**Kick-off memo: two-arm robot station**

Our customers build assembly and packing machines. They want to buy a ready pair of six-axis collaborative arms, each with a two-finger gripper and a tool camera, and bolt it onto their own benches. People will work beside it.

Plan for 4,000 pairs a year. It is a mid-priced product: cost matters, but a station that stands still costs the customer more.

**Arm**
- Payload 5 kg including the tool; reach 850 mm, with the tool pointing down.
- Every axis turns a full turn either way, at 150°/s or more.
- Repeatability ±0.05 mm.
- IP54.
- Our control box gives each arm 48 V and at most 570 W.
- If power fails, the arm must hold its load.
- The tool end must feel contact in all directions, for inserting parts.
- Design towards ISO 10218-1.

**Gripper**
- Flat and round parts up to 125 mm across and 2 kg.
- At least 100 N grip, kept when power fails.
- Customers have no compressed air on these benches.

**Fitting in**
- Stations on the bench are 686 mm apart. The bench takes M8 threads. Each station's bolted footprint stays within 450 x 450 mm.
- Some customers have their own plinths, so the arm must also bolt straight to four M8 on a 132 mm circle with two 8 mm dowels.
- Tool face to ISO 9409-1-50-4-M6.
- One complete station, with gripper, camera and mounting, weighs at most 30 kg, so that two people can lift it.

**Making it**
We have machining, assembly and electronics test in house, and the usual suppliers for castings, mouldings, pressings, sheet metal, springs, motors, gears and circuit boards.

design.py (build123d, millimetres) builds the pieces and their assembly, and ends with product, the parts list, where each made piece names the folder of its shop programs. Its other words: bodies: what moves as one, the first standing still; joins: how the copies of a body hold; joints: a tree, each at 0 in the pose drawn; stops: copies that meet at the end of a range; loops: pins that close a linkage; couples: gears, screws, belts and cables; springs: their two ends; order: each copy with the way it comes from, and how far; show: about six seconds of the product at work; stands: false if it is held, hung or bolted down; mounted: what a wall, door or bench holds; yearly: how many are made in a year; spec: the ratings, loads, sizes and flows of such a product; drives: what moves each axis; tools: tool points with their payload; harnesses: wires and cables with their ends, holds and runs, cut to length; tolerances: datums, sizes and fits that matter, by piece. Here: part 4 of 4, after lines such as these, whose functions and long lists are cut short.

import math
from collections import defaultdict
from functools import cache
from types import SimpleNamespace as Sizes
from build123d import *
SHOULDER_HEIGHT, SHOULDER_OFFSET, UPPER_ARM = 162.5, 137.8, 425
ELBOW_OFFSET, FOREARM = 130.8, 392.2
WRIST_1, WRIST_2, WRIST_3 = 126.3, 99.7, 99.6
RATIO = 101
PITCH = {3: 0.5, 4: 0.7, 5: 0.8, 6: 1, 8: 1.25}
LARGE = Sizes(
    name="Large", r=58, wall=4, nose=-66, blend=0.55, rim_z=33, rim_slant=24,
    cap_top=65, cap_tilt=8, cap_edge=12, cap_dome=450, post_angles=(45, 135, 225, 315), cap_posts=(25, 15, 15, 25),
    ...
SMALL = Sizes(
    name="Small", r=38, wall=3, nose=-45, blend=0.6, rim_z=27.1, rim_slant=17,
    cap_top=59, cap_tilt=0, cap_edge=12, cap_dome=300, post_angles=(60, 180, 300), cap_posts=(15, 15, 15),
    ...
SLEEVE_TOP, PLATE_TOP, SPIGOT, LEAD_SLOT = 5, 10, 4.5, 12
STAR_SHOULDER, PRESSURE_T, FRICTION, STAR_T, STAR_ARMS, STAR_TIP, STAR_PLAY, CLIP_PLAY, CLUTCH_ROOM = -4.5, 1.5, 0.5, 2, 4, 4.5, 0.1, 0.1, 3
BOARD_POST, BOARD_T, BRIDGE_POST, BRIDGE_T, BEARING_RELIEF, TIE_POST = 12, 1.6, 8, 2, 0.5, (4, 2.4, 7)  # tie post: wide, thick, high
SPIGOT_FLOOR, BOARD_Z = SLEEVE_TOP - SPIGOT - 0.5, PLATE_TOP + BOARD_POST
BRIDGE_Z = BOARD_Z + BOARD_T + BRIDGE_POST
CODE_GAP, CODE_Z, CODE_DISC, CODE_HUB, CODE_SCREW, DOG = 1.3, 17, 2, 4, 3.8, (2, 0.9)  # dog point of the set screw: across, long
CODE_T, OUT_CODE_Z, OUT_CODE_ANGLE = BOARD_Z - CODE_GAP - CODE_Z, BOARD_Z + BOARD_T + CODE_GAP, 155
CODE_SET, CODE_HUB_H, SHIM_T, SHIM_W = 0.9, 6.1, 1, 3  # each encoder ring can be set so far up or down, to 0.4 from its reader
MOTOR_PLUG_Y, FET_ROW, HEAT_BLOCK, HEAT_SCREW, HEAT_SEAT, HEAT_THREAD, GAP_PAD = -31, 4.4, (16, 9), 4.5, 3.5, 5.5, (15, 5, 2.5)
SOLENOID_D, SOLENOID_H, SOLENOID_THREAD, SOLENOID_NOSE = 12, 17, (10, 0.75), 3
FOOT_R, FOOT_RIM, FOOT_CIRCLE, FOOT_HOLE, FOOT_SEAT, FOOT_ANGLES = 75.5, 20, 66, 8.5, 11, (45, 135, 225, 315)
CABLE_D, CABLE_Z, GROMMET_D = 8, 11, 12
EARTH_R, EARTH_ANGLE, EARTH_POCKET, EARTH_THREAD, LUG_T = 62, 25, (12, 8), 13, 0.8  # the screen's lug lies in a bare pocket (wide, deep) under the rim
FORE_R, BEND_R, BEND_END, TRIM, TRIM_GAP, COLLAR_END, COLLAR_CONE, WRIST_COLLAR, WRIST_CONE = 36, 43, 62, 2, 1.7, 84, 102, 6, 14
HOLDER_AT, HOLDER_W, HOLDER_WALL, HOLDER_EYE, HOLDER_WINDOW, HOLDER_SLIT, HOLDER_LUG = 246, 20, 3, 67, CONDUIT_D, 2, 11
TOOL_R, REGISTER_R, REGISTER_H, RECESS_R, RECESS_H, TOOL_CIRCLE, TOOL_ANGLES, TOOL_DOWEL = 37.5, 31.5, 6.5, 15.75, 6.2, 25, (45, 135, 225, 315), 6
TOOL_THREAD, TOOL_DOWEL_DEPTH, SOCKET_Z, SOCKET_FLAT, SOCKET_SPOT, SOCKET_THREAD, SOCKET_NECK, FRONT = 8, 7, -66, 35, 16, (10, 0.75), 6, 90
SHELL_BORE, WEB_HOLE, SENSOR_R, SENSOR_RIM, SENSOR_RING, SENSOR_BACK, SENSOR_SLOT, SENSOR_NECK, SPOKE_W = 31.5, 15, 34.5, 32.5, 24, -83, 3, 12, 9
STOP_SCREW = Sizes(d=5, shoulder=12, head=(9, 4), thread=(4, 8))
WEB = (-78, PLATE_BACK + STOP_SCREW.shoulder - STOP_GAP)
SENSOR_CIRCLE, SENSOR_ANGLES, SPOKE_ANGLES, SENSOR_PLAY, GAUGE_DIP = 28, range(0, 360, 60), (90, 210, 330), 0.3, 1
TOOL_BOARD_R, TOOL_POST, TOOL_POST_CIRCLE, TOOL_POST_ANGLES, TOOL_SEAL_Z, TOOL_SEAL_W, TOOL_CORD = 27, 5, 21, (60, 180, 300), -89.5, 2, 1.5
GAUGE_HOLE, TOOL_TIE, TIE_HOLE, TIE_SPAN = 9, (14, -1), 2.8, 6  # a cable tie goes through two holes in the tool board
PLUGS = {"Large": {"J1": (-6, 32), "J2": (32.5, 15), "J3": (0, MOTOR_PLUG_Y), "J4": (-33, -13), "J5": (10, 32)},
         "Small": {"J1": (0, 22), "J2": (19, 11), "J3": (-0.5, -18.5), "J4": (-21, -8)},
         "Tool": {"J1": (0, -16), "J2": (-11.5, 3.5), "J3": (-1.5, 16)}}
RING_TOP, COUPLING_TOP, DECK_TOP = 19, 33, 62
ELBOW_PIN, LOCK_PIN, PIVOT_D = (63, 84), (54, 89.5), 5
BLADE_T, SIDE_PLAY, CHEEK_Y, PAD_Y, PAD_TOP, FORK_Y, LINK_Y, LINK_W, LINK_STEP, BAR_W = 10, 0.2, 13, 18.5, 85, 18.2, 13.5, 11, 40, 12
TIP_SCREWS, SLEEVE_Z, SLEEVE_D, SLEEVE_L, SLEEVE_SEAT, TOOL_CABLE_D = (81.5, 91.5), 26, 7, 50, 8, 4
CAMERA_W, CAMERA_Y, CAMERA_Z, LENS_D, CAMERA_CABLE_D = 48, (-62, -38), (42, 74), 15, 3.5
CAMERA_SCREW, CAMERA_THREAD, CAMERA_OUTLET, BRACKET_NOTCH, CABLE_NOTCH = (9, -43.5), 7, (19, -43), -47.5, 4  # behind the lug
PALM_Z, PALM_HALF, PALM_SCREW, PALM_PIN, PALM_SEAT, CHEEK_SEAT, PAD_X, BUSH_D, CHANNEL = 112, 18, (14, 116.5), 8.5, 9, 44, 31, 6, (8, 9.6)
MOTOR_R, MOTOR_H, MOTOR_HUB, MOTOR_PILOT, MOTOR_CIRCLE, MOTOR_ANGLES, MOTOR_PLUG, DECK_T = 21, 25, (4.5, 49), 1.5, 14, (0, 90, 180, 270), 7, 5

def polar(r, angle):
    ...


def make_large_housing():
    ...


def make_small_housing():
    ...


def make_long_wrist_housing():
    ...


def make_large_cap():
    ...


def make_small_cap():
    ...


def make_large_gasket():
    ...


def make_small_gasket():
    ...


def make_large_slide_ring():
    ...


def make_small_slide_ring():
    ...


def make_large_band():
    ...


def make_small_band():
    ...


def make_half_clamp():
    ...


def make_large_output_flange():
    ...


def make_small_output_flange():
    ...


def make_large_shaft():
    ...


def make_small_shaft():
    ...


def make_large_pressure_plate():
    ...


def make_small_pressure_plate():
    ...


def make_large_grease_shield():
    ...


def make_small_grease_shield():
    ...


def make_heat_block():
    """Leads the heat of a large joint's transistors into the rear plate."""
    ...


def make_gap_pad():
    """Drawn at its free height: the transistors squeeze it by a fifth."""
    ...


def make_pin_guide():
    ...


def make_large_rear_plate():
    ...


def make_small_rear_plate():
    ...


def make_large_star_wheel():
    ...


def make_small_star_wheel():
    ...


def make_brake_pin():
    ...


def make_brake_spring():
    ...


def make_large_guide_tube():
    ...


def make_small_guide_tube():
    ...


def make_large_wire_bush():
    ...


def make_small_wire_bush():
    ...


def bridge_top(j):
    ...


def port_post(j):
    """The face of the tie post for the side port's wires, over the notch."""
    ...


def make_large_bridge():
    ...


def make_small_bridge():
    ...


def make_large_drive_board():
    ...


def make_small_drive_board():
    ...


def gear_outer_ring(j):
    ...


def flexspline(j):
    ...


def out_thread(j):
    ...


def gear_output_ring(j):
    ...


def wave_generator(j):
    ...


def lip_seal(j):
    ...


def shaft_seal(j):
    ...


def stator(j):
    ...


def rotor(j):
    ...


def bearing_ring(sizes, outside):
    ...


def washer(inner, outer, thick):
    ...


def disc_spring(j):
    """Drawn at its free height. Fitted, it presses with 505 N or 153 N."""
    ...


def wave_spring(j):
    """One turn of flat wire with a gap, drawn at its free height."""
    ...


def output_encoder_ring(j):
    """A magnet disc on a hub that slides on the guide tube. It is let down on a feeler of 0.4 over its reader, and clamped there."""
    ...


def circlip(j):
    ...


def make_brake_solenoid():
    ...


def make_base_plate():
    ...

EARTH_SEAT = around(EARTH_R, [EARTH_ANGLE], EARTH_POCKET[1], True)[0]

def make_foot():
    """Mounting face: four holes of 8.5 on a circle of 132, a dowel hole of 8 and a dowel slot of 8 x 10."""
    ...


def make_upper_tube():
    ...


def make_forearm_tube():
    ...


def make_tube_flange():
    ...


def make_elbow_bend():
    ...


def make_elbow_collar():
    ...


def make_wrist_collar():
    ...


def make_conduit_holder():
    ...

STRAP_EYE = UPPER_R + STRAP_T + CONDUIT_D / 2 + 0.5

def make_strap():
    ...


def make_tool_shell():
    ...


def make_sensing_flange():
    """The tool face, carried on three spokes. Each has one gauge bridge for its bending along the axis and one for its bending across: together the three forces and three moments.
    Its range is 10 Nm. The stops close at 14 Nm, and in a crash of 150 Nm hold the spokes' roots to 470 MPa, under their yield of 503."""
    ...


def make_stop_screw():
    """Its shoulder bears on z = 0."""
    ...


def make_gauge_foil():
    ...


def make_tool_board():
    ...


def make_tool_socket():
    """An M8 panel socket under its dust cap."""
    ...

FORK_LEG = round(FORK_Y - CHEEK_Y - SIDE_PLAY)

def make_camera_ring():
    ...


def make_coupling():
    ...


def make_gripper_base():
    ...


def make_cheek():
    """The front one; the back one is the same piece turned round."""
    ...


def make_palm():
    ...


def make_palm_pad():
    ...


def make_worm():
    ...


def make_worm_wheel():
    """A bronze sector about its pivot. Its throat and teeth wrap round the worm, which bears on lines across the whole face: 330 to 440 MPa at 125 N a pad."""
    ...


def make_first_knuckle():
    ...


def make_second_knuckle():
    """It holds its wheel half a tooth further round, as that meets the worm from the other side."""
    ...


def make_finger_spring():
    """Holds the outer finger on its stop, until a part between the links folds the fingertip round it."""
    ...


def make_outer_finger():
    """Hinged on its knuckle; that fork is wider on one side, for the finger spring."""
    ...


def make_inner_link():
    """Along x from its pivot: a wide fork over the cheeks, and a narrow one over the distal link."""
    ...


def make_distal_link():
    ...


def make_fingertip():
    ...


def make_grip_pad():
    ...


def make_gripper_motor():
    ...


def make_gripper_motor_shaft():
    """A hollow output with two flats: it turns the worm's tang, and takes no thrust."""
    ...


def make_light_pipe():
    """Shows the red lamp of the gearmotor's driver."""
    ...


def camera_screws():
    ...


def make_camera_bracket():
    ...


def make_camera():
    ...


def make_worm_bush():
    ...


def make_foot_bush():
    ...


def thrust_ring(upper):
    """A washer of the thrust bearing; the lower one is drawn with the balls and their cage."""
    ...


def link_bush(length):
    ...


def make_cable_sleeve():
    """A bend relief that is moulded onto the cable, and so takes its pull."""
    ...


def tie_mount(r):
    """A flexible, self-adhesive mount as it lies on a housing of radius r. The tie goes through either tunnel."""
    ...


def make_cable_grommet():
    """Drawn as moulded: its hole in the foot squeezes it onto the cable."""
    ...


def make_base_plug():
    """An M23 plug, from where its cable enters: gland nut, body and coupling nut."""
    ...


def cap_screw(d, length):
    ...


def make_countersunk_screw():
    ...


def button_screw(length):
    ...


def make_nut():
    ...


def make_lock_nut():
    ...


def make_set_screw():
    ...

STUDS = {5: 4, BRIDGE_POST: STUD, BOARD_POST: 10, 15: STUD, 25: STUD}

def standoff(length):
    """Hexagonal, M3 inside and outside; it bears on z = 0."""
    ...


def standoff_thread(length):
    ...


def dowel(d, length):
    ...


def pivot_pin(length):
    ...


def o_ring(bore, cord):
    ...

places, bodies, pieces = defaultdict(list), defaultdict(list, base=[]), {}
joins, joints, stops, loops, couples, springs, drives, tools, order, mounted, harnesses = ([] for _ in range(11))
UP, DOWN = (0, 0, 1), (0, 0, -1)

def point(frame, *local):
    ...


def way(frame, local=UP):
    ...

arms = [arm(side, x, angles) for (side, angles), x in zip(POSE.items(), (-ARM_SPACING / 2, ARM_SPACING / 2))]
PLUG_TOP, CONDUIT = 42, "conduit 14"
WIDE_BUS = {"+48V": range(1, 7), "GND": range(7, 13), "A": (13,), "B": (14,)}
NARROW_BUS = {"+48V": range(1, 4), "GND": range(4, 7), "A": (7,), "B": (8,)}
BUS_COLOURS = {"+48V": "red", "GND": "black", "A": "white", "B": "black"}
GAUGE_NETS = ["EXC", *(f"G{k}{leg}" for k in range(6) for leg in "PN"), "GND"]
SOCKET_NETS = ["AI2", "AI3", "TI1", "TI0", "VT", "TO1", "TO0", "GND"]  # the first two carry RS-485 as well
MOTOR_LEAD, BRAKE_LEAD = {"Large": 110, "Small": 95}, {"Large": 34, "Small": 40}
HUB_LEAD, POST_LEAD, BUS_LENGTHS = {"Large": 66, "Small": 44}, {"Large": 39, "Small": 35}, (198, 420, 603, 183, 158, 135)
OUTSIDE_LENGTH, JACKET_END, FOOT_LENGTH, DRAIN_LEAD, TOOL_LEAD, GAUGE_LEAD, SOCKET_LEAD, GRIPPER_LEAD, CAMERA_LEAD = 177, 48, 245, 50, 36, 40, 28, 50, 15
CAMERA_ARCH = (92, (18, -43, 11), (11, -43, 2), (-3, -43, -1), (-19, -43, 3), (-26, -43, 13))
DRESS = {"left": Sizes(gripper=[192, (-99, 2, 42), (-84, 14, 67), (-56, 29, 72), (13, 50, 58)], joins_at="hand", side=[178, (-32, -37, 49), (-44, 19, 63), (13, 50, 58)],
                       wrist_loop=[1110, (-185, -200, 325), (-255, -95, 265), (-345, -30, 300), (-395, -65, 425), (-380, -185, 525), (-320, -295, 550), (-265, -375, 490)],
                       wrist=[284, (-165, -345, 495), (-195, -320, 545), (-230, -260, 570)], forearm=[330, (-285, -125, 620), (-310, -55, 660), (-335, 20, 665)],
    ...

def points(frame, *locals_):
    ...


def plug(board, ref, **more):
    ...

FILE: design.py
def lead(copy, frame, at, out, row=(0, 1, 0), **more):
    return {"on": copy, "by": "lead", "at": point(frame, *at), "out": way(frame, out), "row": way(frame, row), **more}


def shaft_side(m, ref, across, name):
    """From a plug over the bridge to the tie on its hub, and down the guide tube. Each joint keeps this pigtail, whose housing goes on after threading."""
    j, (x, y) = m.j, PLUGS[m.j.name][ref]
    tie, z = across / 2 - j.mouth, bridge_top(j) + TIE_POST[2] / 2
    arch = PLUG_TOP + math.hypot(x, y - tie) / 2 - 3
    return Sizes(plug=plug(m.board, ref, fitted_in_place=True, keyed="a label"), hold={"tie": m.bridge, "at": point(m.frame, 0, tie, z), "along": way(m.frame)},
                 near=[HUB_LEAD[j.name], point(m.frame, x / 2, (y + tie) / 2, arch), name], far=points(m.frame, (0, 0, BOARD_Z), (0, 0, -20), (0, 0, j.out_floor - 1)))


def port_side(m, across, name):
    """From J2 to the tie over the notch, and down into the side port. This plug passes notch and port whole, so a joint comes off with its wires uncut."""
    j, (x, y) = m.j, PLUGS[m.j.name]["J2"]
    tie, z = port_post(j) + across / 2, BRIDGE_Z + BRIDGE_T + TIE_POST[2] / 2
    return Sizes(plug=plug(m.board, "J2", keyed="a label"), hold={"tie": m.bridge, "at": point(m.frame, tie, 0, z), "along": way(m.frame)},
                 near=[POST_LEAD[j.name], point(m.frame, (x + tie) / 2, y / 2, PLUG_TOP + 4), name], far=points(m.frame, (tie + 1, 2, BOARD_Z), (tie + 4, 3, 8), (tie + 16, 0, 0)))


def bus_wire(net, size, pair, amps):
    return (f"{pair} flex twisted pair {BUS_COLOURS[net]}", 0.06) if net in "AB" else (f"{size} flex {BUS_COLOURS[net]}", round(amps, 2))


def bus_wires(pins, size, amps, plus="+48V"):
    """Loose, fine wires that share the rail's amps, and the bus's twisted pair. Were a whole turn to fall on the stretch along a joint's axis,
    it would be 3140 degrees a metre at the shoulder, where AWG26 bears 3540, and 3970 in a wrist, where AWG28 bears 4400."""
    return [[net.replace("+48V", plus), f"in.{pin}", f"out.{pin}", *bus_wire(net, size, "AWG28", amps / len(pins[net]))] for net in pins for pin in pins[net]]


def joint_wiring(m):
    j, at, laid = m.j, PLUGS[m.j.name], f"@{m.name} bridge"
    (x, y), down, z, (sx, sy) = at["J3"], j.notch[0] + (7 if j is LARGE else 5), j.stack[1] + j.winding / 2 + 0.5, polar(j.pin_circle, j.brake_angle)
    size, amps = ("AWG18", 10) if j is LARGE else ("AWG22", 2.5)
    route = points(m.frame, (down - 1, -3, z + 6), (down, -5.5, BOARD_Z), (down - 3, -8, PLUG_TOP - 5), ((down + x) / 2, y / 2 - 4, PLUG_TOP + 3), (x + 4, y + 2, PLUG_TOP + 3))
    harnesses.append({"name": m.name + " motor", "after": m.stator, "ends": {"coil": lead(m.stator, m.frame, (j.rear_bore - 1, 0, z), (1, 0, 0)), "plug": plug(m.board, "J3", after=laid)},
                      "runs": [["coil", MOTOR_LEAD[j.name], *route, "plug"]],
                      "wires": [[net, f"coil.{k + 1}", f"plug.{k + 1}", f"{size} silicone {colour}", amps] for k, (net, colour) in enumerate(zip("UVW", ("yellow", "green", "blue")))]})
    harnesses.append({"name": m.name + " brake", "after": laid, "ends": {"coil": lead(m.solenoid, m.frame, (sx, sy, PLATE_TOP + SOLENOID_H), UP), "plug": plug(m.board, "J4")},
                      "runs": [["coil", BRAKE_LEAD[j.name], point(m.frame, (sx + at["J4"][0]) / 2, (sy + at["J4"][1]) / 2, PLUG_TOP - 1), "plug"]],
                      "wires": [[net, f"coil.{k + 1}", f"plug.{k + 1}", f"AWG26 {colour}", 0.42] for k, (net, colour) in enumerate((("VB", "red"), ("BRAKE", "black")))]})


def arm_wiring(a):
    m, wide, narrow = a.m, 4.3, 2.7  # the two bundles, across
    for module in m:
        joint_wiring(module)

    # Base cable: it goes in while the foot is open, and its jacket ends there. Its screen is twisted into a tail, which is sleeved and screwed to the foot
    cores, first = [(net, pin) for net, pins in WIDE_BUS.items() for pin in pins], shaft_side(m[0], "J1", 6.3, "hub")
    wire, screen, lug = lambda net: bus_wire(net, "0.25 mm2", "0.14 mm2", 10 / len(WIDE_BUS[net])), str(len(cores) + 1), a.foot * EARTH_SEAT
    harnesses.append({"name": a.side + " base cable", "after": a.earth,
                      "ends": {"box": {"on": a.plug, "by": "mould", "at": point(a.plug_at, 0, 0, 0), "out": way(a.plug_at, DOWN)},
                               "strip": {"by": "strip", "at": point(a.foot, JACKET_END, 0, CABLE_Z), "along": [-1, 0, 0]},
                               "lug": {"on": a.earth, "by": "ring M4", "at": point(lug, 0, 0, 0), "out": way(a.foot, (*polar(-1, EARTH_ANGLE), 0)), "row": way(lug)},
                               "out": {**first.plug, "after": "@" + m[0].name}},
                      "holds": {"grommet": {"by": a.grommet, "at": point(a.foot, FOOT_R - 6, 0, CABLE_Z), "along": [-1, 0, 0]}, "hub": {**first.hold, "after": "@" + m[0].name}},
                      "runs": [["box", OUTSIDE_LENGTH, *points(a.foot, (200, 0, 7), (150, 0, 18)), "grommet", FOOT_R - 6 - JACKET_END, "strip", FOOT_LENGTH, *points(a.foot, (15, 0, 18), (0, 0, 50)), *first.far[::-1], "hub"],
                               ["strip", DRAIN_LEAD, *points(a.foot, (34, 2, 9), (29, 10, 7), (35, 17, 7)), "lug"], ["out", *first.near]],
                      "cables": [{"kind": "12x0.25+2x0.14 screened cable with a twisted pair", "d": CABLE_D, "from": "box", "to": "strip",
                                  "cores": [*([net, str(pin), str(pin), f"{BUS_COLOURS[net]} {wire(net)[0].split(' flex')[0]}", wire(net)[1]] for net, pin in cores),
                                            ["EARTH", screen, screen, "screen 0.75 mm2"]]}],
                      "wires": [*([net, f"strip.{pin}", f"out.{pin}", *wire(net)] for net, pin in cores), ["EARTH", f"strip.{screen}", "lug.1", "0.75 mm2 green-yellow"]]})

    # From board to board, tied on both sides of each joint, and laid before the last seam on its way is closed: power in red and black, the bus in white and black
    board = WEB[1] + TOOL_POST
    bend = points(a.fore, (12, 0, 20), (BEND_END, 0, 0), (FOREARM / 2, 0, 0), (FOREARM - WRIST_2, 0, 0))
    tool = Sizes(plug=plug(a.board, "J1"), hold={"tie": a.board, "at": point(a.tool, *TOOL_TIE, board + BOARD_T + narrow / 2), "along": way(a.tool, (0, 1, 0))},
                 near=[TOOL_LEAD, *points(a.tool, (4, -15, board + 15), (12, -11, board + 7)), "second"], far=points(a.tool, (15, 8, board + 8), (10, 10, board + 12), (3, 3, board + 14)))
    links = [(port_side(m[0], wide, "first"), [], shaft_side(m[1], "J1", wide, "second"), bus_wires(WIDE_BUS, "AWG26", 9)),
             (port_side(m[1], wide, "first"), [point(m[1].frame, UPPER_ARM / 2, 0, 0)], port_side(m[2], wide, "second"), bus_wires(WIDE_BUS, "AWG26", 7)),
             (shaft_side(m[2], "J5", narrow, "first"), bend, port_side(m[3], narrow, "second"), bus_wires(NARROW_BUS, "AWG28", 4, "VW>+48V")),
             (shaft_side(m[3], "J1", narrow, "first"), [], port_side(m[4], narrow, "second"), bus_wires(NARROW_BUS, "AWG28", 3)),
             (shaft_side(m[4], "J1", narrow, "first"), [], port_side(m[5], narrow, "second"), bus_wires(NARROW_BUS, "AWG28", 2)),
             (shaft_side(m[5], "J1", narrow, "first"), [], tool, bus_wires(NARROW_BUS, "AWG28", 0.6))]
    for name, length, (first, via, second, wires) in zip([*(module.name for module in m[1:]), a.side + " tool flange"], BUS_LENGTHS, links):
        fitted = {"after": "@" + name}
        harnesses.append({"name": name + " bus", "after": a.socket if second is tool else fitted["after"], "ends": {"in": {**first.plug, **fitted}, "out": second.plug},
                          "holds": {"first": {**first.hold, **fitted}, "second": second.hold}, "wires": wires,
                          "runs": [["in", *first.near], ["out", *second.near],
                                   {"via": ["first", length, *first.far, *via, *second.far[::-1], "second"], **({"cover": "ties"} if name == m[2].name else {})}]})

    # Inside the tool flange
    colours = ["red", *("white", "green") * 6, "black"]
    harnesses.append({"name": a.side + " gauges", "after": a.board, "ends": {"foil": lead(a.foil, a.tool, (0, 0, WEB[0] - GAUGE_DIP + 0.3), UP), "plug": plug(a.board, "J2")},
                      "runs": [["foil", GAUGE_LEAD, *points(a.tool, (0, 0, board), (-2, 0.5, board + 10), (-7, 2, board + 14)), "plug"]],
                      "wires": [[net, f"foil.{k + 1}", f"plug.{k + 1}", f"AWG32 PTFE {colour}", 0.02] for k, (net, colour) in enumerate(zip(GAUGE_NETS, colours))]})
    socket = zip(SOCKET_NETS, ("white", "brown", "green", "yellow", "grey", "pink", "blue", "red"))
    harnesses.append({"name": a.side + " tool socket", "after": a.socket,
                      "ends": {"socket": lead(a.socket, a.tool, (0, SOCKET_FLAT - SOCKET_NECK, SOCKET_Z + 1.5), (0, -1, 0), (1, 0, 0)), "plug": plug(a.board, "J3")},
                      "runs": [["socket", SOCKET_LEAD, *points(a.tool, (0, 24, board + 10), (0, 20, board + 16)), "plug"]],
                      "wires": [[net, f"socket.{k + 1}", f"plug.{k + 1}", f"AWG28 {colour}", 1 if net in ("VT", "GND") else 0.05] for k, (net, colour) in enumerate(socket)]})


def tool_wiring(a):
    g, d, outward, grip, strip = a.gripper, DRESS[a.side], way(a.gripper.face, (-1, 0, 0)), 10 - TOOL_R - SLEEVE_L, -10
    cores = [("+24V", "red", 1), ("0V", "black", 1), ("485+", "white", 0.06), ("485-", "green", 0.06)]
    on_face = lambda length, *led: [length, *points(g.face, *led)]
    ends = {"motor": {"on": g.motor, "by": "JST GH 4", "at": point(g.face, MOTOR_PLUG, 0, DECK_TOP - DECK_T - MOTOR_H), "out": way(g.face, DOWN), "row": way(g.face, (0, 1, 0)), "fitted_in_place": True},
            "strip": {"by": "strip", "at": point(g.face, strip, 0, SLEEVE_Z), "along": outward, "body": a.link[6]},
            "camera": {"on": g.camera, "by": "lead", "at": point(g.face, *CAMERA_OUTLET, CAMERA_Z[0]), "out": way(g.face, DOWN)},
            "box": {"by": "open", "at": d.end[0], "out": d.end[1]}}
    holds = {"sleeve": {"by": g.sleeve, "at": point(g.face, grip, 0, SLEEVE_Z), "along": outward},
             **{name: {"tie": g.bracket, "at": point(g.face, x, CAMERA_OUTLET[1], CAMERA_Z[0] - CAMERA_LEAD), "along": way(g.face)}
                for name, x in (("bracket", CAMERA_OUTLET[0]), ("wall", -CAMERA_W / 2 - TOOL_CABLE_D * 0.75))},
             "holder": {"by": a.holder, "at": point(a.holder_at, 0, HOLDER_EYE, 0), "along": way(a.holder_at)},
             "strap": {"by": a.strap, "at": point(a.strap_at, 0, STRAP_EYE, 0), "along": way(a.strap_at)}, **a.ties}
    harnesses.append({"name": a.side + " tool cables", "after": g.bolt, "ends": ends, "holds": holds,
                      "runs": [["motor", GRIPPER_LEAD, *points(g.face, (9, 0, 22), (3, 0, 8), (-4, 0, 14)), "strip", strip - grip, "sleeve", *on_face(*d.gripper), d.joins_at],
                               ["camera", CAMERA_LEAD, "bracket", *on_face(*CAMERA_ARCH), "wall", *on_face(*d.side), "hand"],
                               {"via": ["wrist", *d.wrist_loop, "hand"], "cover": CONDUIT},
                               {"via": ["wrist", *d.wrist, "holder", *d.forearm, "elbow", *d.elbow_loop, "strap",
                                        *d.upper_arm, "shoulder", *d.shoulder_loop, "base", *d.base_loop, "foot"], "cover": CONDUIT},
                               {"via": ["foot", *d.tail, "box"], **d.tail_cover}],
                      "wires": [[net, f"motor.{k + 1}", f"strip.{k + 1}", f"0.14 mm2 silicone {colour}", amps] for k, (net, colour, amps) in enumerate(cores)],
                      "cables": [{"kind": "4x0.14 torsion robot cable", "d": TOOL_CABLE_D, "from": "strip", "to": "box", "cores": [[net, str(k + 1), str(k + 1), colour + " 0.25 mm2" * (amps == 1), amps] for k, (net, colour, amps) in enumerate(cores)]},
                                 {"kind": "black USB torsion robot cable", "d": CAMERA_CABLE_D, "from": "camera", "to": "box", "amps": 0.2}]})


for a in arms:
    arm_wiring(a)
    tool_wiring(a)


def copies(name, shape):
    return [place * shape for place in places[name]]


def made(name, material, finish, **more):
    pieces[name] = {"folder": name.lower().replace(" ", "_"), "material": material, "finish": finish, **more}


def bought(name, what, finish=None, material=None, grams=None, **more):
    pieces[name] = {key: value for key, value in dict(bought=what, finish=finish, material=material, grams=grams, **more).items() if value}


def thread(male, d, start, end, pitch=None):
    return {"male": male, "d": d, "pitch": pitch or PITCH[d], "from": list(start), "to": list(end)}


GREY, BLUE, BRIGHT, BLACK, RUBBER = "#6f6d6c paint", "#93bbe0 plastic", "aluminium", "#1b1b1d anodised aluminium", "#1e1e20 rubber"
for name in ("Large housing", "Small housing", "Long wrist housing", "Elbow bend"):
    made(name, "aluminium A356", GREY)
for name in ("Base plate", "Foot", "Upper tube", "Tube flange", "Elbow collar", "Forearm tube", "Wrist collar", "Tool shell"):
    made(name, "aluminium 6061-T6", BRIGHT)
for name in ("Camera ring", "Coupling", "Gripper base", "Cheek", "Palm", "Outer finger", "Inner link", "Distal link", "Fingertip"):
    made(name, "aluminium 6061-T6", BLACK)
for name in ("Half clamp", "Sensing flange"):
    made(name, "aluminium 7075-T6", BRIGHT)
for name in ("First knuckle", "Second knuckle"):
    made(name, "sintered steel", "blackened steel")
for name in ("Camera bracket", "Conduit holder"):
    made(name, "PA6-GF30", "#1b1b1d plastic")
made("Worm", "alloy steel 42CrMo4", "steel")
made("Worm wheel", "phosphor bronze", "bronze")
made("Finger spring", "spring steel", "steel")
made("Palm pad", "silicone", "#a9a9a6 rubber")
made("Pin guide", "bearing steel 100Cr6", "steel")
made("Heat block", "aluminium 6063-T6", BRIGHT)
made("Grip pad", "rubber NBR", RUBBER)
made("Brake spring", "spring steel", "steel")
made("Tool board", "FR4", "green plastic")
for j in (LARGE, SMALL):
    n = j.name
    for part, material, finish in (("cap", "PC-ABS", BLUE), ("gasket", "foam", RUBBER), ("band", "rubber NBR", RUBBER), ("slide ring", "PTFE", "white plastic"),
                                   ("output flange", "aluminium 7075-T6", BRIGHT), ("shaft", "alloy steel 42CrMo4", "steel"), ("rear plate", "aluminium 6061-T6", BRIGHT),
                                   ("star wheel", "steel C45", "blackened steel"), ("guide tube", "aluminium 6061-T6", BRIGHT), ("drive board", "FR4", "green plastic"),
                                   ("grease shield", "aluminium 6061-T6", BRIGHT), ("bridge", "PA6-GF30", "#1b1b1d plastic"),
                                   ("pressure plate", "spring steel", "steel"), ("wire bush", "PA6", "white plastic")):
        made(f"{n} {part}", material, finish)
    gear = f"high-torque strain wave reducer {j.gear}, hollow, {RATIO}:1, with crossed roller bearing and lip seal, flanges to drawing"
    for part in ("gear outer ring", "flexspline", "wave generator"):
        bought(f"{n} {part}", gear, "steel", "steel")
    bought(f"{n} gear output ring", gear, "steel", "steel",
           threads=[thread(False, j.out_screw[0], (*polar(j.out_circle, a), j.ring_face), (*polar(j.out_circle, a), j.ring_face + out_thread(j))) for a in j.out_angles])
    bought(f"{n} stator", f"frameless servo motor {j.motor}", "copper", "steel", j.grams["stator"])
    bought(f"{n} rotor", f"frameless servo motor {j.motor}", "steel", "steel", j.grams["rotor"])
    for part in ("inner", "outer"):
        bought(f"{n} bearing {part} ring", f"BEARING {j.bearing[0]}")
        bought(f"{n} tube bearing {part} ring", f"BEARING {j.tube_bearing[0]}")
    bought(f"{n} shaft seal", "rotary shaft seal {}x{}x{}".format(2 * j.shaft_seal[0], 2 * j.shaft_seal[1], j.shaft_seal[2]), RUBBER, "rubber NBR")
    bought(f"{n} lip seal", gear, RUBBER, "rubber NBR")
    bought(f"{n} friction washer", f"bronze thrust washer {2 * j.star_seat:g}x{2 * j.lining_r:g}x{FRICTION}", "bronze", "phosphor bronze")
    bought(f"{n} brake disc spring", f"disc spring {j.disc[0]} thick for a shaft of {2 * j.star_seat:g}", "steel", "spring steel", flexible=True)
    bought(f"{n} preload spring", f"wave spring {j.wave[0]} thick for a bore of {2 * j.bearing[3]:g}", "steel", "spring steel", flexible=True)
    bought(f"{n} circlip", f"circlip DIN 471 {2 * j.star_seat:g}x{j.clip[0]}", "blackened steel", "spring steel", flexible=True)
    code = f"magnetic nonius encoder ring {2 * j.code_r:g}, 32 and 31 pole pairs, poles {j.pole} wide"
    bought(f"{n} encoder shim", f"laminated shim ring {2 * j.code_seat:g}x{2 * (j.code_seat + SHIM_W):g}, peeled to its thickness in leaves of 0.05", "steel", "steel")
    bought(f"{n} motor encoder ring", code, "#3a3634 plastic", "aluminium")
    bought(f"{n} output encoder ring", code + ", on a hub", "#3a3634 plastic", "aluminium",
           threads=[thread(False, 3, (j.tube_bearing[1] + CODE_HUB, 0, CODE_SCREW), (j.tube_bearing[1], 0, CODE_SCREW))])
SOLENOID = "tubular pull solenoid 48 V, 20 W to pull in, 1 W to hold 3 N, stroke 3, with hardened locking plunger and leads"
bought("Brake pin", SOLENOID, "steel", "steel")
bought("Brake solenoid", SOLENOID, "zinc steel", "steel", 11,
       threads=[thread(True, SOLENOID_THREAD[0], (0, 0, PLATE_TOP), (0, 0, PLATE_TOP - SOLENOID_NOSE), SOLENOID_THREAD[1])])
for length, stud in STUDS.items():
    bought(f"Standoff {length}", f"hexagon spacer M3x{length}, male and female", "zinc steel", "steel",
           threads=[thread(True, 3, (0, 0, 0), (0, 0, -stud)), thread(False, 3, (0, 0, length), (0, 0, length - standoff_thread(length)))])
for length in (FORK_LEG, BLADE_T):
    bought(f"Link bush {length}", f"polymer sleeve bush {PIVOT_D}x{BUSH_D}x{length}", "dark grey plastic", "acetal (POM)")
# Every screw and spacer in metal goes in with threadlocker, which is not listed as a join
for name in places:
    if name.startswith("Screw"):
        bought(name, "ISO4762 " + name.split()[1])
    if name.startswith("Pin") and name not in pieces:
        bought(name, "ISO2338 " + name.split()[1])
for name in ("Bench screw M8x20", "Screw M8x20"):
    bought(name, "ISO4762 " + name.split()[-1], "zinc steel")
bought("Countersunk screw M3x8", "ISO10642 M3x8")
for length in (8, 20):
    bought(f"Button screw M3x{length}", f"ISO7380 M3x{length}", "stainless steel")
bought("Nut M3", "ISO4032 M3", "stainless steel")
bought("Set screw", "dog point set screw DIN 915 M3x5", "blackened steel", "steel", threads=[thread(True, 3, (0, 0, 0), (0, 0, -CODE_HUB - 0.1))])
bought("Stop screw", f"precision shoulder screw {STOP_SCREW.d}x{STOP_SCREW.shoulder} M{STOP_SCREW.thread[0]}, class 12.9", "blackened steel", "steel",
       threads=[thread(True, STOP_SCREW.thread[0], (0, 0, 0), (0, 0, -STOP_SCREW.thread[1]))])
bought("Gap pad", "thermal gap pad {}x{}x{}, 6 W/mK, sticky on one side".format(*GAP_PAD), "#b9a3c9 rubber", "silicone")
bought("Lock nut", "ISO10511 M4")
bought("Trim ring", "ORING 82x2")
bought("Tool seal", "ORING 66.6x1.5")
bought("Cable grommet", "strain relief grommet for a cable of 8", RUBBER, "rubber NBR")
bought("Base plug", "M23 cable plug, 17 poles of 7 A, screened", "#232325 plastic", "zinc", 90)
bought("Strap", "hook-and-loop strap with a conduit loop", "#151515 fabric", "fabric")
for j in (LARGE, SMALL):
    bought(j.name + " tie mount", "flexible self-adhesive cable tie mount 16x16", "#151515 plastic", "PA6")

bought("Tool socket", "M8 panel socket, 8 poles, with dust cap", "black plastic", "brass", 8, threads=[thread(True, SOCKET_THREAD[0], (0, 0, 0), (0, 0, -SOCKET_NECK), SOCKET_THREAD[1])])
bought("Gauge foil", "strain gauge foil, six full bridges of 1 kilohm, with leads", "#c9822b plastic", "PET")
GEARMOTOR = "flat brushless gearmotor 24 V 24 W, 20:1, 600 rpm free, 0.5 Nm rated, 1.7 Nm stalled at 1 A, with RS-485 servo driver"
bought("Gripper motor", GEARMOTOR, "steel", "steel", 170,
       threads=[thread(False, 3, (*polar(MOTOR_CIRCLE, a), DECK_TOP - DECK_T), (*polar(MOTOR_CIRCLE, a), DECK_TOP - DECK_T - 5.5)) for a in MOTOR_ANGLES])
bought("Gripper motor shaft", GEARMOTOR, "steel", "steel")
bought("Worm bush", "bronze bush 6x8x6", "bronze", "sintered bronze")
bought("Foot bush", "flanged bronze bush 10x12x4", "bronze", "sintered bronze")
for part in ("lower", "upper"):
    bought(f"Thrust bearing {part} ring", "thrust ball bearing F6-12M, 6x12x4.5", "steel", "steel")
bought("Light pipe", "press-in light pipe 3x16", "#e0142c plastic", "PC")
bought("Cable sleeve", "bend relief sleeve 7x58, moulded onto its cable", "#85704f plastic", "PVC")
bought("Camera", "USB fisheye camera 5 V 1 W in its case, with brass inserts and a fixed cable", "#232325 plastic", "ABS", 60,
       threads=[thread(False, 3, (x, y, CAMERA_Z[0]), (x, y, CAMERA_Z[0] + CAMERA_THREAD)) for x, y in camera_screws()])

if __name__ == "__main__":
    assembly = Compound(children=[
        *copies("Large housing", make_large_housing()),  # Large housing
        *copies("Large rear plate", make_large_rear_plate()),  # Large rear plate
        *copies("Large drive board", make_large_drive_board()),  # Large drive board
        *copies("Large output flange", make_large_output_flange()),  # Large output flange
        *copies("Large shaft", make_large_shaft()),  # Large shaft
        *copies("Large star wheel", make_large_star_wheel()),  # Large star wheel
        *copies("Large guide tube", make_large_guide_tube()),  # Large guide tube
        *copies("Brake spring", make_brake_spring()),  # Brake spring
        *copies("Large slide ring", make_large_slide_ring()),  # Large slide ring
        *copies("Small housing", make_small_housing()),  # Small housing
        *copies("Small rear plate", make_small_rear_plate()),  # Small rear plate
        *copies("Small drive board", make_small_drive_board()),  # Small drive board
        *copies("Small output flange", make_small_output_flange()),  # Small output flange
        *copies("Small shaft", make_small_shaft()),  # Small shaft
        *copies("Small star wheel", make_small_star_wheel()),  # Small star wheel
        *copies("Small guide tube", make_small_guide_tube()),  # Small guide tube
        *copies("Small slide ring", make_small_slide_ring()),  # Small slide ring
        *copies("Long wrist housing", make_long_wrist_housing()),  # Long wrist housing
        *copies("Base plate", make_base_plate()),  # Base plate
        *copies("Foot", make_foot()),  # Foot
        *copies("Half clamp", make_half_clamp()),  # Half clamp
        *copies("Tube flange", make_tube_flange()),  # Tube flange
        *copies("Upper tube", make_upper_tube()),  # Upper tube
        *copies("Elbow bend", make_elbow_bend()),  # Elbow bend
        *copies("Elbow collar", make_elbow_collar()),  # Elbow collar
        *copies("Forearm tube", make_forearm_tube()),  # Forearm tube
        *copies("Wrist collar", make_wrist_collar()),  # Wrist collar
        *copies("Conduit holder", make_conduit_holder()),  # Conduit holder
        *copies("Tool shell", make_tool_shell()),  # Tool shell
        *copies("Sensing flange", make_sensing_flange()),  # Sensing flange
        *copies("Tool board", make_tool_board()),  # Tool board
        *copies("Large band", make_large_band()),  # Large band
        *copies("Small band", make_small_band()),  # Small band
        *copies("Large gasket", make_large_gasket()),  # Large gasket
        *copies("Large cap", make_large_cap()),  # Large cap
        *copies("Small gasket", make_small_gasket()),  # Small gasket
        *copies("Small cap", make_small_cap()),  # Small cap
        *copies("Camera ring", make_camera_ring()),  # Camera ring
        *copies("Coupling", make_coupling()),  # Coupling
        *copies("Gripper base", make_gripper_base()),  # Gripper base
        *copies("Worm", make_worm()),  # Worm
        *copies("Palm", make_palm()),  # Palm
        *copies("Cheek", make_cheek()),  # Cheek
        *copies("First knuckle", make_first_knuckle()),  # First knuckle
        *copies("Outer finger", make_outer_finger()),  # Outer finger
        *copies("Inner link", make_inner_link()),  # Inner link
        *copies("Distal link", make_distal_link()),  # Distal link
        *copies("Fingertip", make_fingertip()),  # Fingertip
        *copies("Grip pad", make_grip_pad()),  # Grip pad
        *copies("Second knuckle", make_second_knuckle()),  # Second knuckle
        *copies("Camera bracket", make_camera_bracket()),  # Camera bracket
        *copies("Large grease shield", make_large_grease_shield()),  # Large grease shield
        *copies("Small grease shield", make_small_grease_shield()),  # Small grease shield
        *copies("Large bridge", make_large_bridge()),  # Large bridge
        *copies("Small bridge", make_small_bridge()),  # Small bridge
        *copies("Pin guide", make_pin_guide()),  # Pin guide
        *copies("Heat block", make_heat_block()),  # Heat block
        *copies("Worm wheel", make_worm_wheel()),  # Worm wheel
        *copies("Finger spring", make_finger_spring()),  # Finger spring
        *copies("Palm pad", make_palm_pad()),  # Palm pad
        *copies("Large pressure plate", make_large_pressure_plate()),  # Large pressure plate
        *copies("Small pressure plate", make_small_pressure_plate()),  # Small pressure plate
        *copies("Large wire bush", make_large_wire_bush()),  # Large wire bush
        *copies("Small wire bush", make_small_wire_bush()),  # Small wire bush
        *copies("Large encoder shim", washer(LARGE.code_seat, LARGE.code_seat + SHIM_W, SHIM_T)),  # Large encoder shim
        *copies("Small encoder shim", washer(SMALL.code_seat, SMALL.code_seat + SHIM_W, SHIM_T)),  # Small encoder shim
        *copies("Stop screw", make_stop_screw()),  # Stop screw
        *copies("Large stator", stator(LARGE)),  # Large stator
        *copies("Brake solenoid", make_brake_solenoid()),  # Brake solenoid
        *copies("Large gear outer ring", gear_outer_ring(LARGE)),  # Large gear outer ring
        *copies("Large flexspline", flexspline(LARGE)),  # Large flexspline
        *copies("Large gear output ring", gear_output_ring(LARGE)),  # Large gear output ring
        *copies("Large wave generator", wave_generator(LARGE)),  # Large wave generator
        *copies("Large lip seal", lip_seal(LARGE)),  # Large lip seal
        *copies("Large bearing outer ring", bearing_ring(LARGE.bearing, True)),  # Large bearing outer ring
        *copies("Large bearing inner ring", bearing_ring(LARGE.bearing, False)),  # Large bearing inner ring
        *copies("Large rotor", rotor(LARGE)),  # Large rotor
        *copies("Large motor encoder ring", washer(LARGE.code_seat, LARGE.code_r, CODE_T)),  # Large motor encoder ring
        *copies("Large friction washer", washer(LARGE.star_seat + 0.05, LARGE.lining_r, FRICTION)),  # Large friction washer
        *copies("Large output encoder ring", output_encoder_ring(LARGE)),  # Large output encoder ring
        *copies("Brake pin", make_brake_pin()),  # Brake pin
        *copies("Screw M4x12", cap_screw(4, 12)),  # Screw M4x12
        *copies("Large brake disc spring", disc_spring(LARGE)),  # Large brake disc spring
        *copies("Large circlip", circlip(LARGE)),  # Large circlip
        *copies("Large preload spring", wave_spring(LARGE)),  # Large preload spring
        *copies("Standoff 12", standoff(12)),  # Standoff 12
        *copies("Set screw", make_set_screw()),  # Set screw
        *copies("Small stator", stator(SMALL)),  # Small stator
        *copies("Small gear outer ring", gear_outer_ring(SMALL)),  # Small gear outer ring
        *copies("Small flexspline", flexspline(SMALL)),  # Small flexspline
        *copies("Small gear output ring", gear_output_ring(SMALL)),  # Small gear output ring
        *copies("Small wave generator", wave_generator(SMALL)),  # Small wave generator
        *copies("Small lip seal", lip_seal(SMALL)),  # Small lip seal
        *copies("Small bearing outer ring", bearing_ring(SMALL.bearing, True)),  # Small bearing outer ring
        *copies("Small bearing inner ring", bearing_ring(SMALL.bearing, False)),  # Small bearing inner ring
        *copies("Small rotor", rotor(SMALL)),  # Small rotor
        *copies("Small motor encoder ring", washer(SMALL.code_seat, SMALL.code_r, CODE_T)),  # Small motor encoder ring
        *copies("Small friction washer", washer(SMALL.star_seat + 0.05, SMALL.lining_r, FRICTION)),  # Small friction washer
        *copies("Small output encoder ring", output_encoder_ring(SMALL)),  # Small output encoder ring
        *copies("Screw M3x20", cap_screw(3, 20)),  # Screw M3x20
        *copies("Screw M3x10", cap_screw(3, 10)),  # Screw M3x10
        *copies("Small brake disc spring", disc_spring(SMALL)),  # Small brake disc spring
        *copies("Small circlip", circlip(SMALL)),  # Small circlip
        *copies("Small preload spring", wave_spring(SMALL)),  # Small preload spring
        *copies("Standoff 25", standoff(25)),  # Standoff 25
        *copies("Cable grommet", make_cable_grommet()),  # Cable grommet
        *copies("Base plug", make_base_plug()),  # Base plug
        *copies("Pin 8x16", dowel(8, 16)),  # Pin 8x16
        *copies("Bench screw M8x20", cap_screw(8, 20)),  # Bench screw M8x20
        *copies("Screw M8x20", cap_screw(8, 20)),  # Screw M8x20
        *copies("Screw M4x16", cap_screw(4, 16)),  # Screw M4x16
        *copies("Strap", make_strap()),  # Strap
        *copies("Large tie mount", tie_mount(LARGE.r)),  # Large tie mount
        *copies("Small tie mount", tie_mount(SMALL.r)),  # Small tie mount
        *copies("Trim ring", o_ring(2 * (BEND_R - TRIM), TRIM)),  # Trim ring
        *copies("Lock nut", make_lock_nut()),  # Lock nut
        *copies("Countersunk screw M3x8", make_countersunk_screw()),  # Countersunk screw M3x8
        *copies("Gauge foil", make_gauge_foil()),  # Gauge foil
        *copies("Tool socket", make_tool_socket()),  # Tool socket
        *copies("Tool seal", o_ring(2 * SENSOR_R - 1.6 * TOOL_CORD, TOOL_CORD)),  # Tool seal
        *copies("Screw M3x8", cap_screw(3, 8)),  # Screw M3x8
        *copies("Standoff 5", standoff(5)),  # Standoff 5
        *copies("Screw M3x5", cap_screw(3, 5)),  # Screw M3x5
        *copies("Button screw M3x8", button_screw(8)),  # Button screw M3x8
        *copies("Button screw M3x20", button_screw(20)),  # Button screw M3x20
        *copies("Nut M3", make_nut()),  # Nut M3
        *copies("Gripper motor", make_gripper_motor()),  # Gripper motor
        *copies("Gripper motor shaft", make_gripper_motor_shaft()),  # Gripper motor shaft
        *copies("Worm bush", make_worm_bush()),  # Worm bush
        *copies("Screw M3x6", cap_screw(3, 6)),  # Screw M3x6
        *copies("Screw M4x25", cap_screw(4, 25)),  # Screw M4x25
        *copies("Pin 5x26", pivot_pin(26)),  # Pin 5x26
        *copies("Pin 5x12", pivot_pin(12)),  # Pin 5x12
        *copies("Link bush 5", link_bush(FORK_LEG)),  # Link bush 5
        *copies("Link bush 10", link_bush(BLADE_T)),  # Link bush 10
        *copies("Cable sleeve", make_cable_sleeve()),  # Cable sleeve
        *copies("Camera", make_camera()),  # Camera
        *copies("Screw M6x30", cap_screw(6, 30)),  # Screw M6x30
        *copies("Large tube bearing outer ring", bearing_ring(LARGE.tube_bearing, True)),  # Large tube bearing outer ring
        *copies("Large tube bearing inner ring", bearing_ring(LARGE.tube_bearing, False)),  # Large tube bearing inner ring
        *copies("Small tube bearing outer ring", bearing_ring(SMALL.tube_bearing, True)),  # Small tube bearing outer ring
        *copies("Small tube bearing inner ring", bearing_ring(SMALL.tube_bearing, False)),  # Small tube bearing inner ring
        *copies("Large shaft seal", shaft_seal(LARGE)),  # Large shaft seal
        *copies("Small shaft seal", shaft_seal(SMALL)),  # Small shaft seal
        *copies("Gap pad", make_gap_pad()),  # Gap pad
        *copies("Screw M4x35", cap_screw(4, 35)),  # Screw M4x35
        *copies("Standoff 8", standoff(8)),  # Standoff 8
        *copies("Standoff 15", standoff(15)),  # Standoff 15
        *copies("Foot bush", make_foot_bush()),  # Foot bush
        *copies("Thrust bearing lower ring", thrust_ring(False)),  # Thrust bearing lower ring
        *copies("Thrust bearing upper ring", thrust_ring(True)),  # Thrust bearing upper ring
        *copies("Light pipe", make_light_pipe()),  # Light pipe
        *copies("Pin 2x6", dowel(2, 6)),  # Pin 2x6
        *copies("Pin 3x6", dowel(3, 6)),  # Pin 3x6
        *copies("Pin 3x8", dowel(3, 8)),  # Pin 3x8
        *copies("Pin 3x10", dowel(3, 10)),  # Pin 3x10
        *copies("Pin 3x18", dowel(3, 18)),  # Pin 3x18
        *copies("Pin 4x12", dowel(4, 12)),  # Pin 4x12
        *copies("Pin 6x30", dowel(6, 30)),  # Pin 6x30
    ])


def both(**angles):
    return {f"{a.side} {axis.replace('_', ' ')}": pair[k] for k, a in enumerate(arms) for axis, pair in angles.items()}


def pinch(turn):
    """Both grippers' worms turn so far; the springs keep the outer fingers on their stops, and the pads parallel."""
    return both(grip=(turn, turn), outer_finger_1=(0, 0), outer_finger_2=(0, 0))


product = {
    "name": "Pair of six-axis collaborative arms with grippers",
    "yearly": 4000,  # pairs: about 8,000 arms
    "pieces": pieces, "bodies": dict(bodies), "joins": joins, "joints": joints, "stops": stops, "loops": loops, "couples": couples, "springs": springs,
    "drives": drives, "tools": tools, "harnesses": harnesses, "order": order, "stands": False, "mounted": mounted,
    # Each worm wheel is clamped on its knuckle, and the reamer goes through both pin holes of the pair before the pins are pressed in
    "tolerances": {"together": [["First knuckle", "Worm wheel"], ["Second knuckle", "Worm wheel"]]},
    "show": [
        {"move": both(base=(-15, -10), shoulder=(-16, -10), elbow=(8, -10), wrist_1=(15, -15), wrist_2=(10, -25), wrist_3=(40, 20)), "seconds": 1.4},
        {"move": pinch(1350), "seconds": 0.7},
        {"move": both(base=(-70, 45), shoulder=(0, 10), elbow=(20, 0), wrist_1=(12, 0), wrist_2=(0, 0), wrist_3=(60, 70)), "seconds": 1.6},
        {"move": pinch(0), "seconds": 0.7},
        {"move": both(base=(0, 0), shoulder=(0, 0), elbow=(0, 0), wrist_1=(0, 0), wrist_3=(0, 0)), "seconds": 1.6}],
    # Each arm 20.6 kg and its gripper 1 kg; camera with mount 0.3 kg and plate with bolts 4.5 kg are estimates
    # IP54 is the arm's rating; the gripper is IP40
    "spec": {"grams": len(arms) * (20600 + 1000 + 300 + 4500), "volts": 48, "watts": 570, "ip": 54,
             "mates": [["Foot-1", f"PCD {2 * FOOT_CIRCLE}"], ["Sensing flange-1", f"PCD {2 * TOOL_CIRCLE}"]]},
}
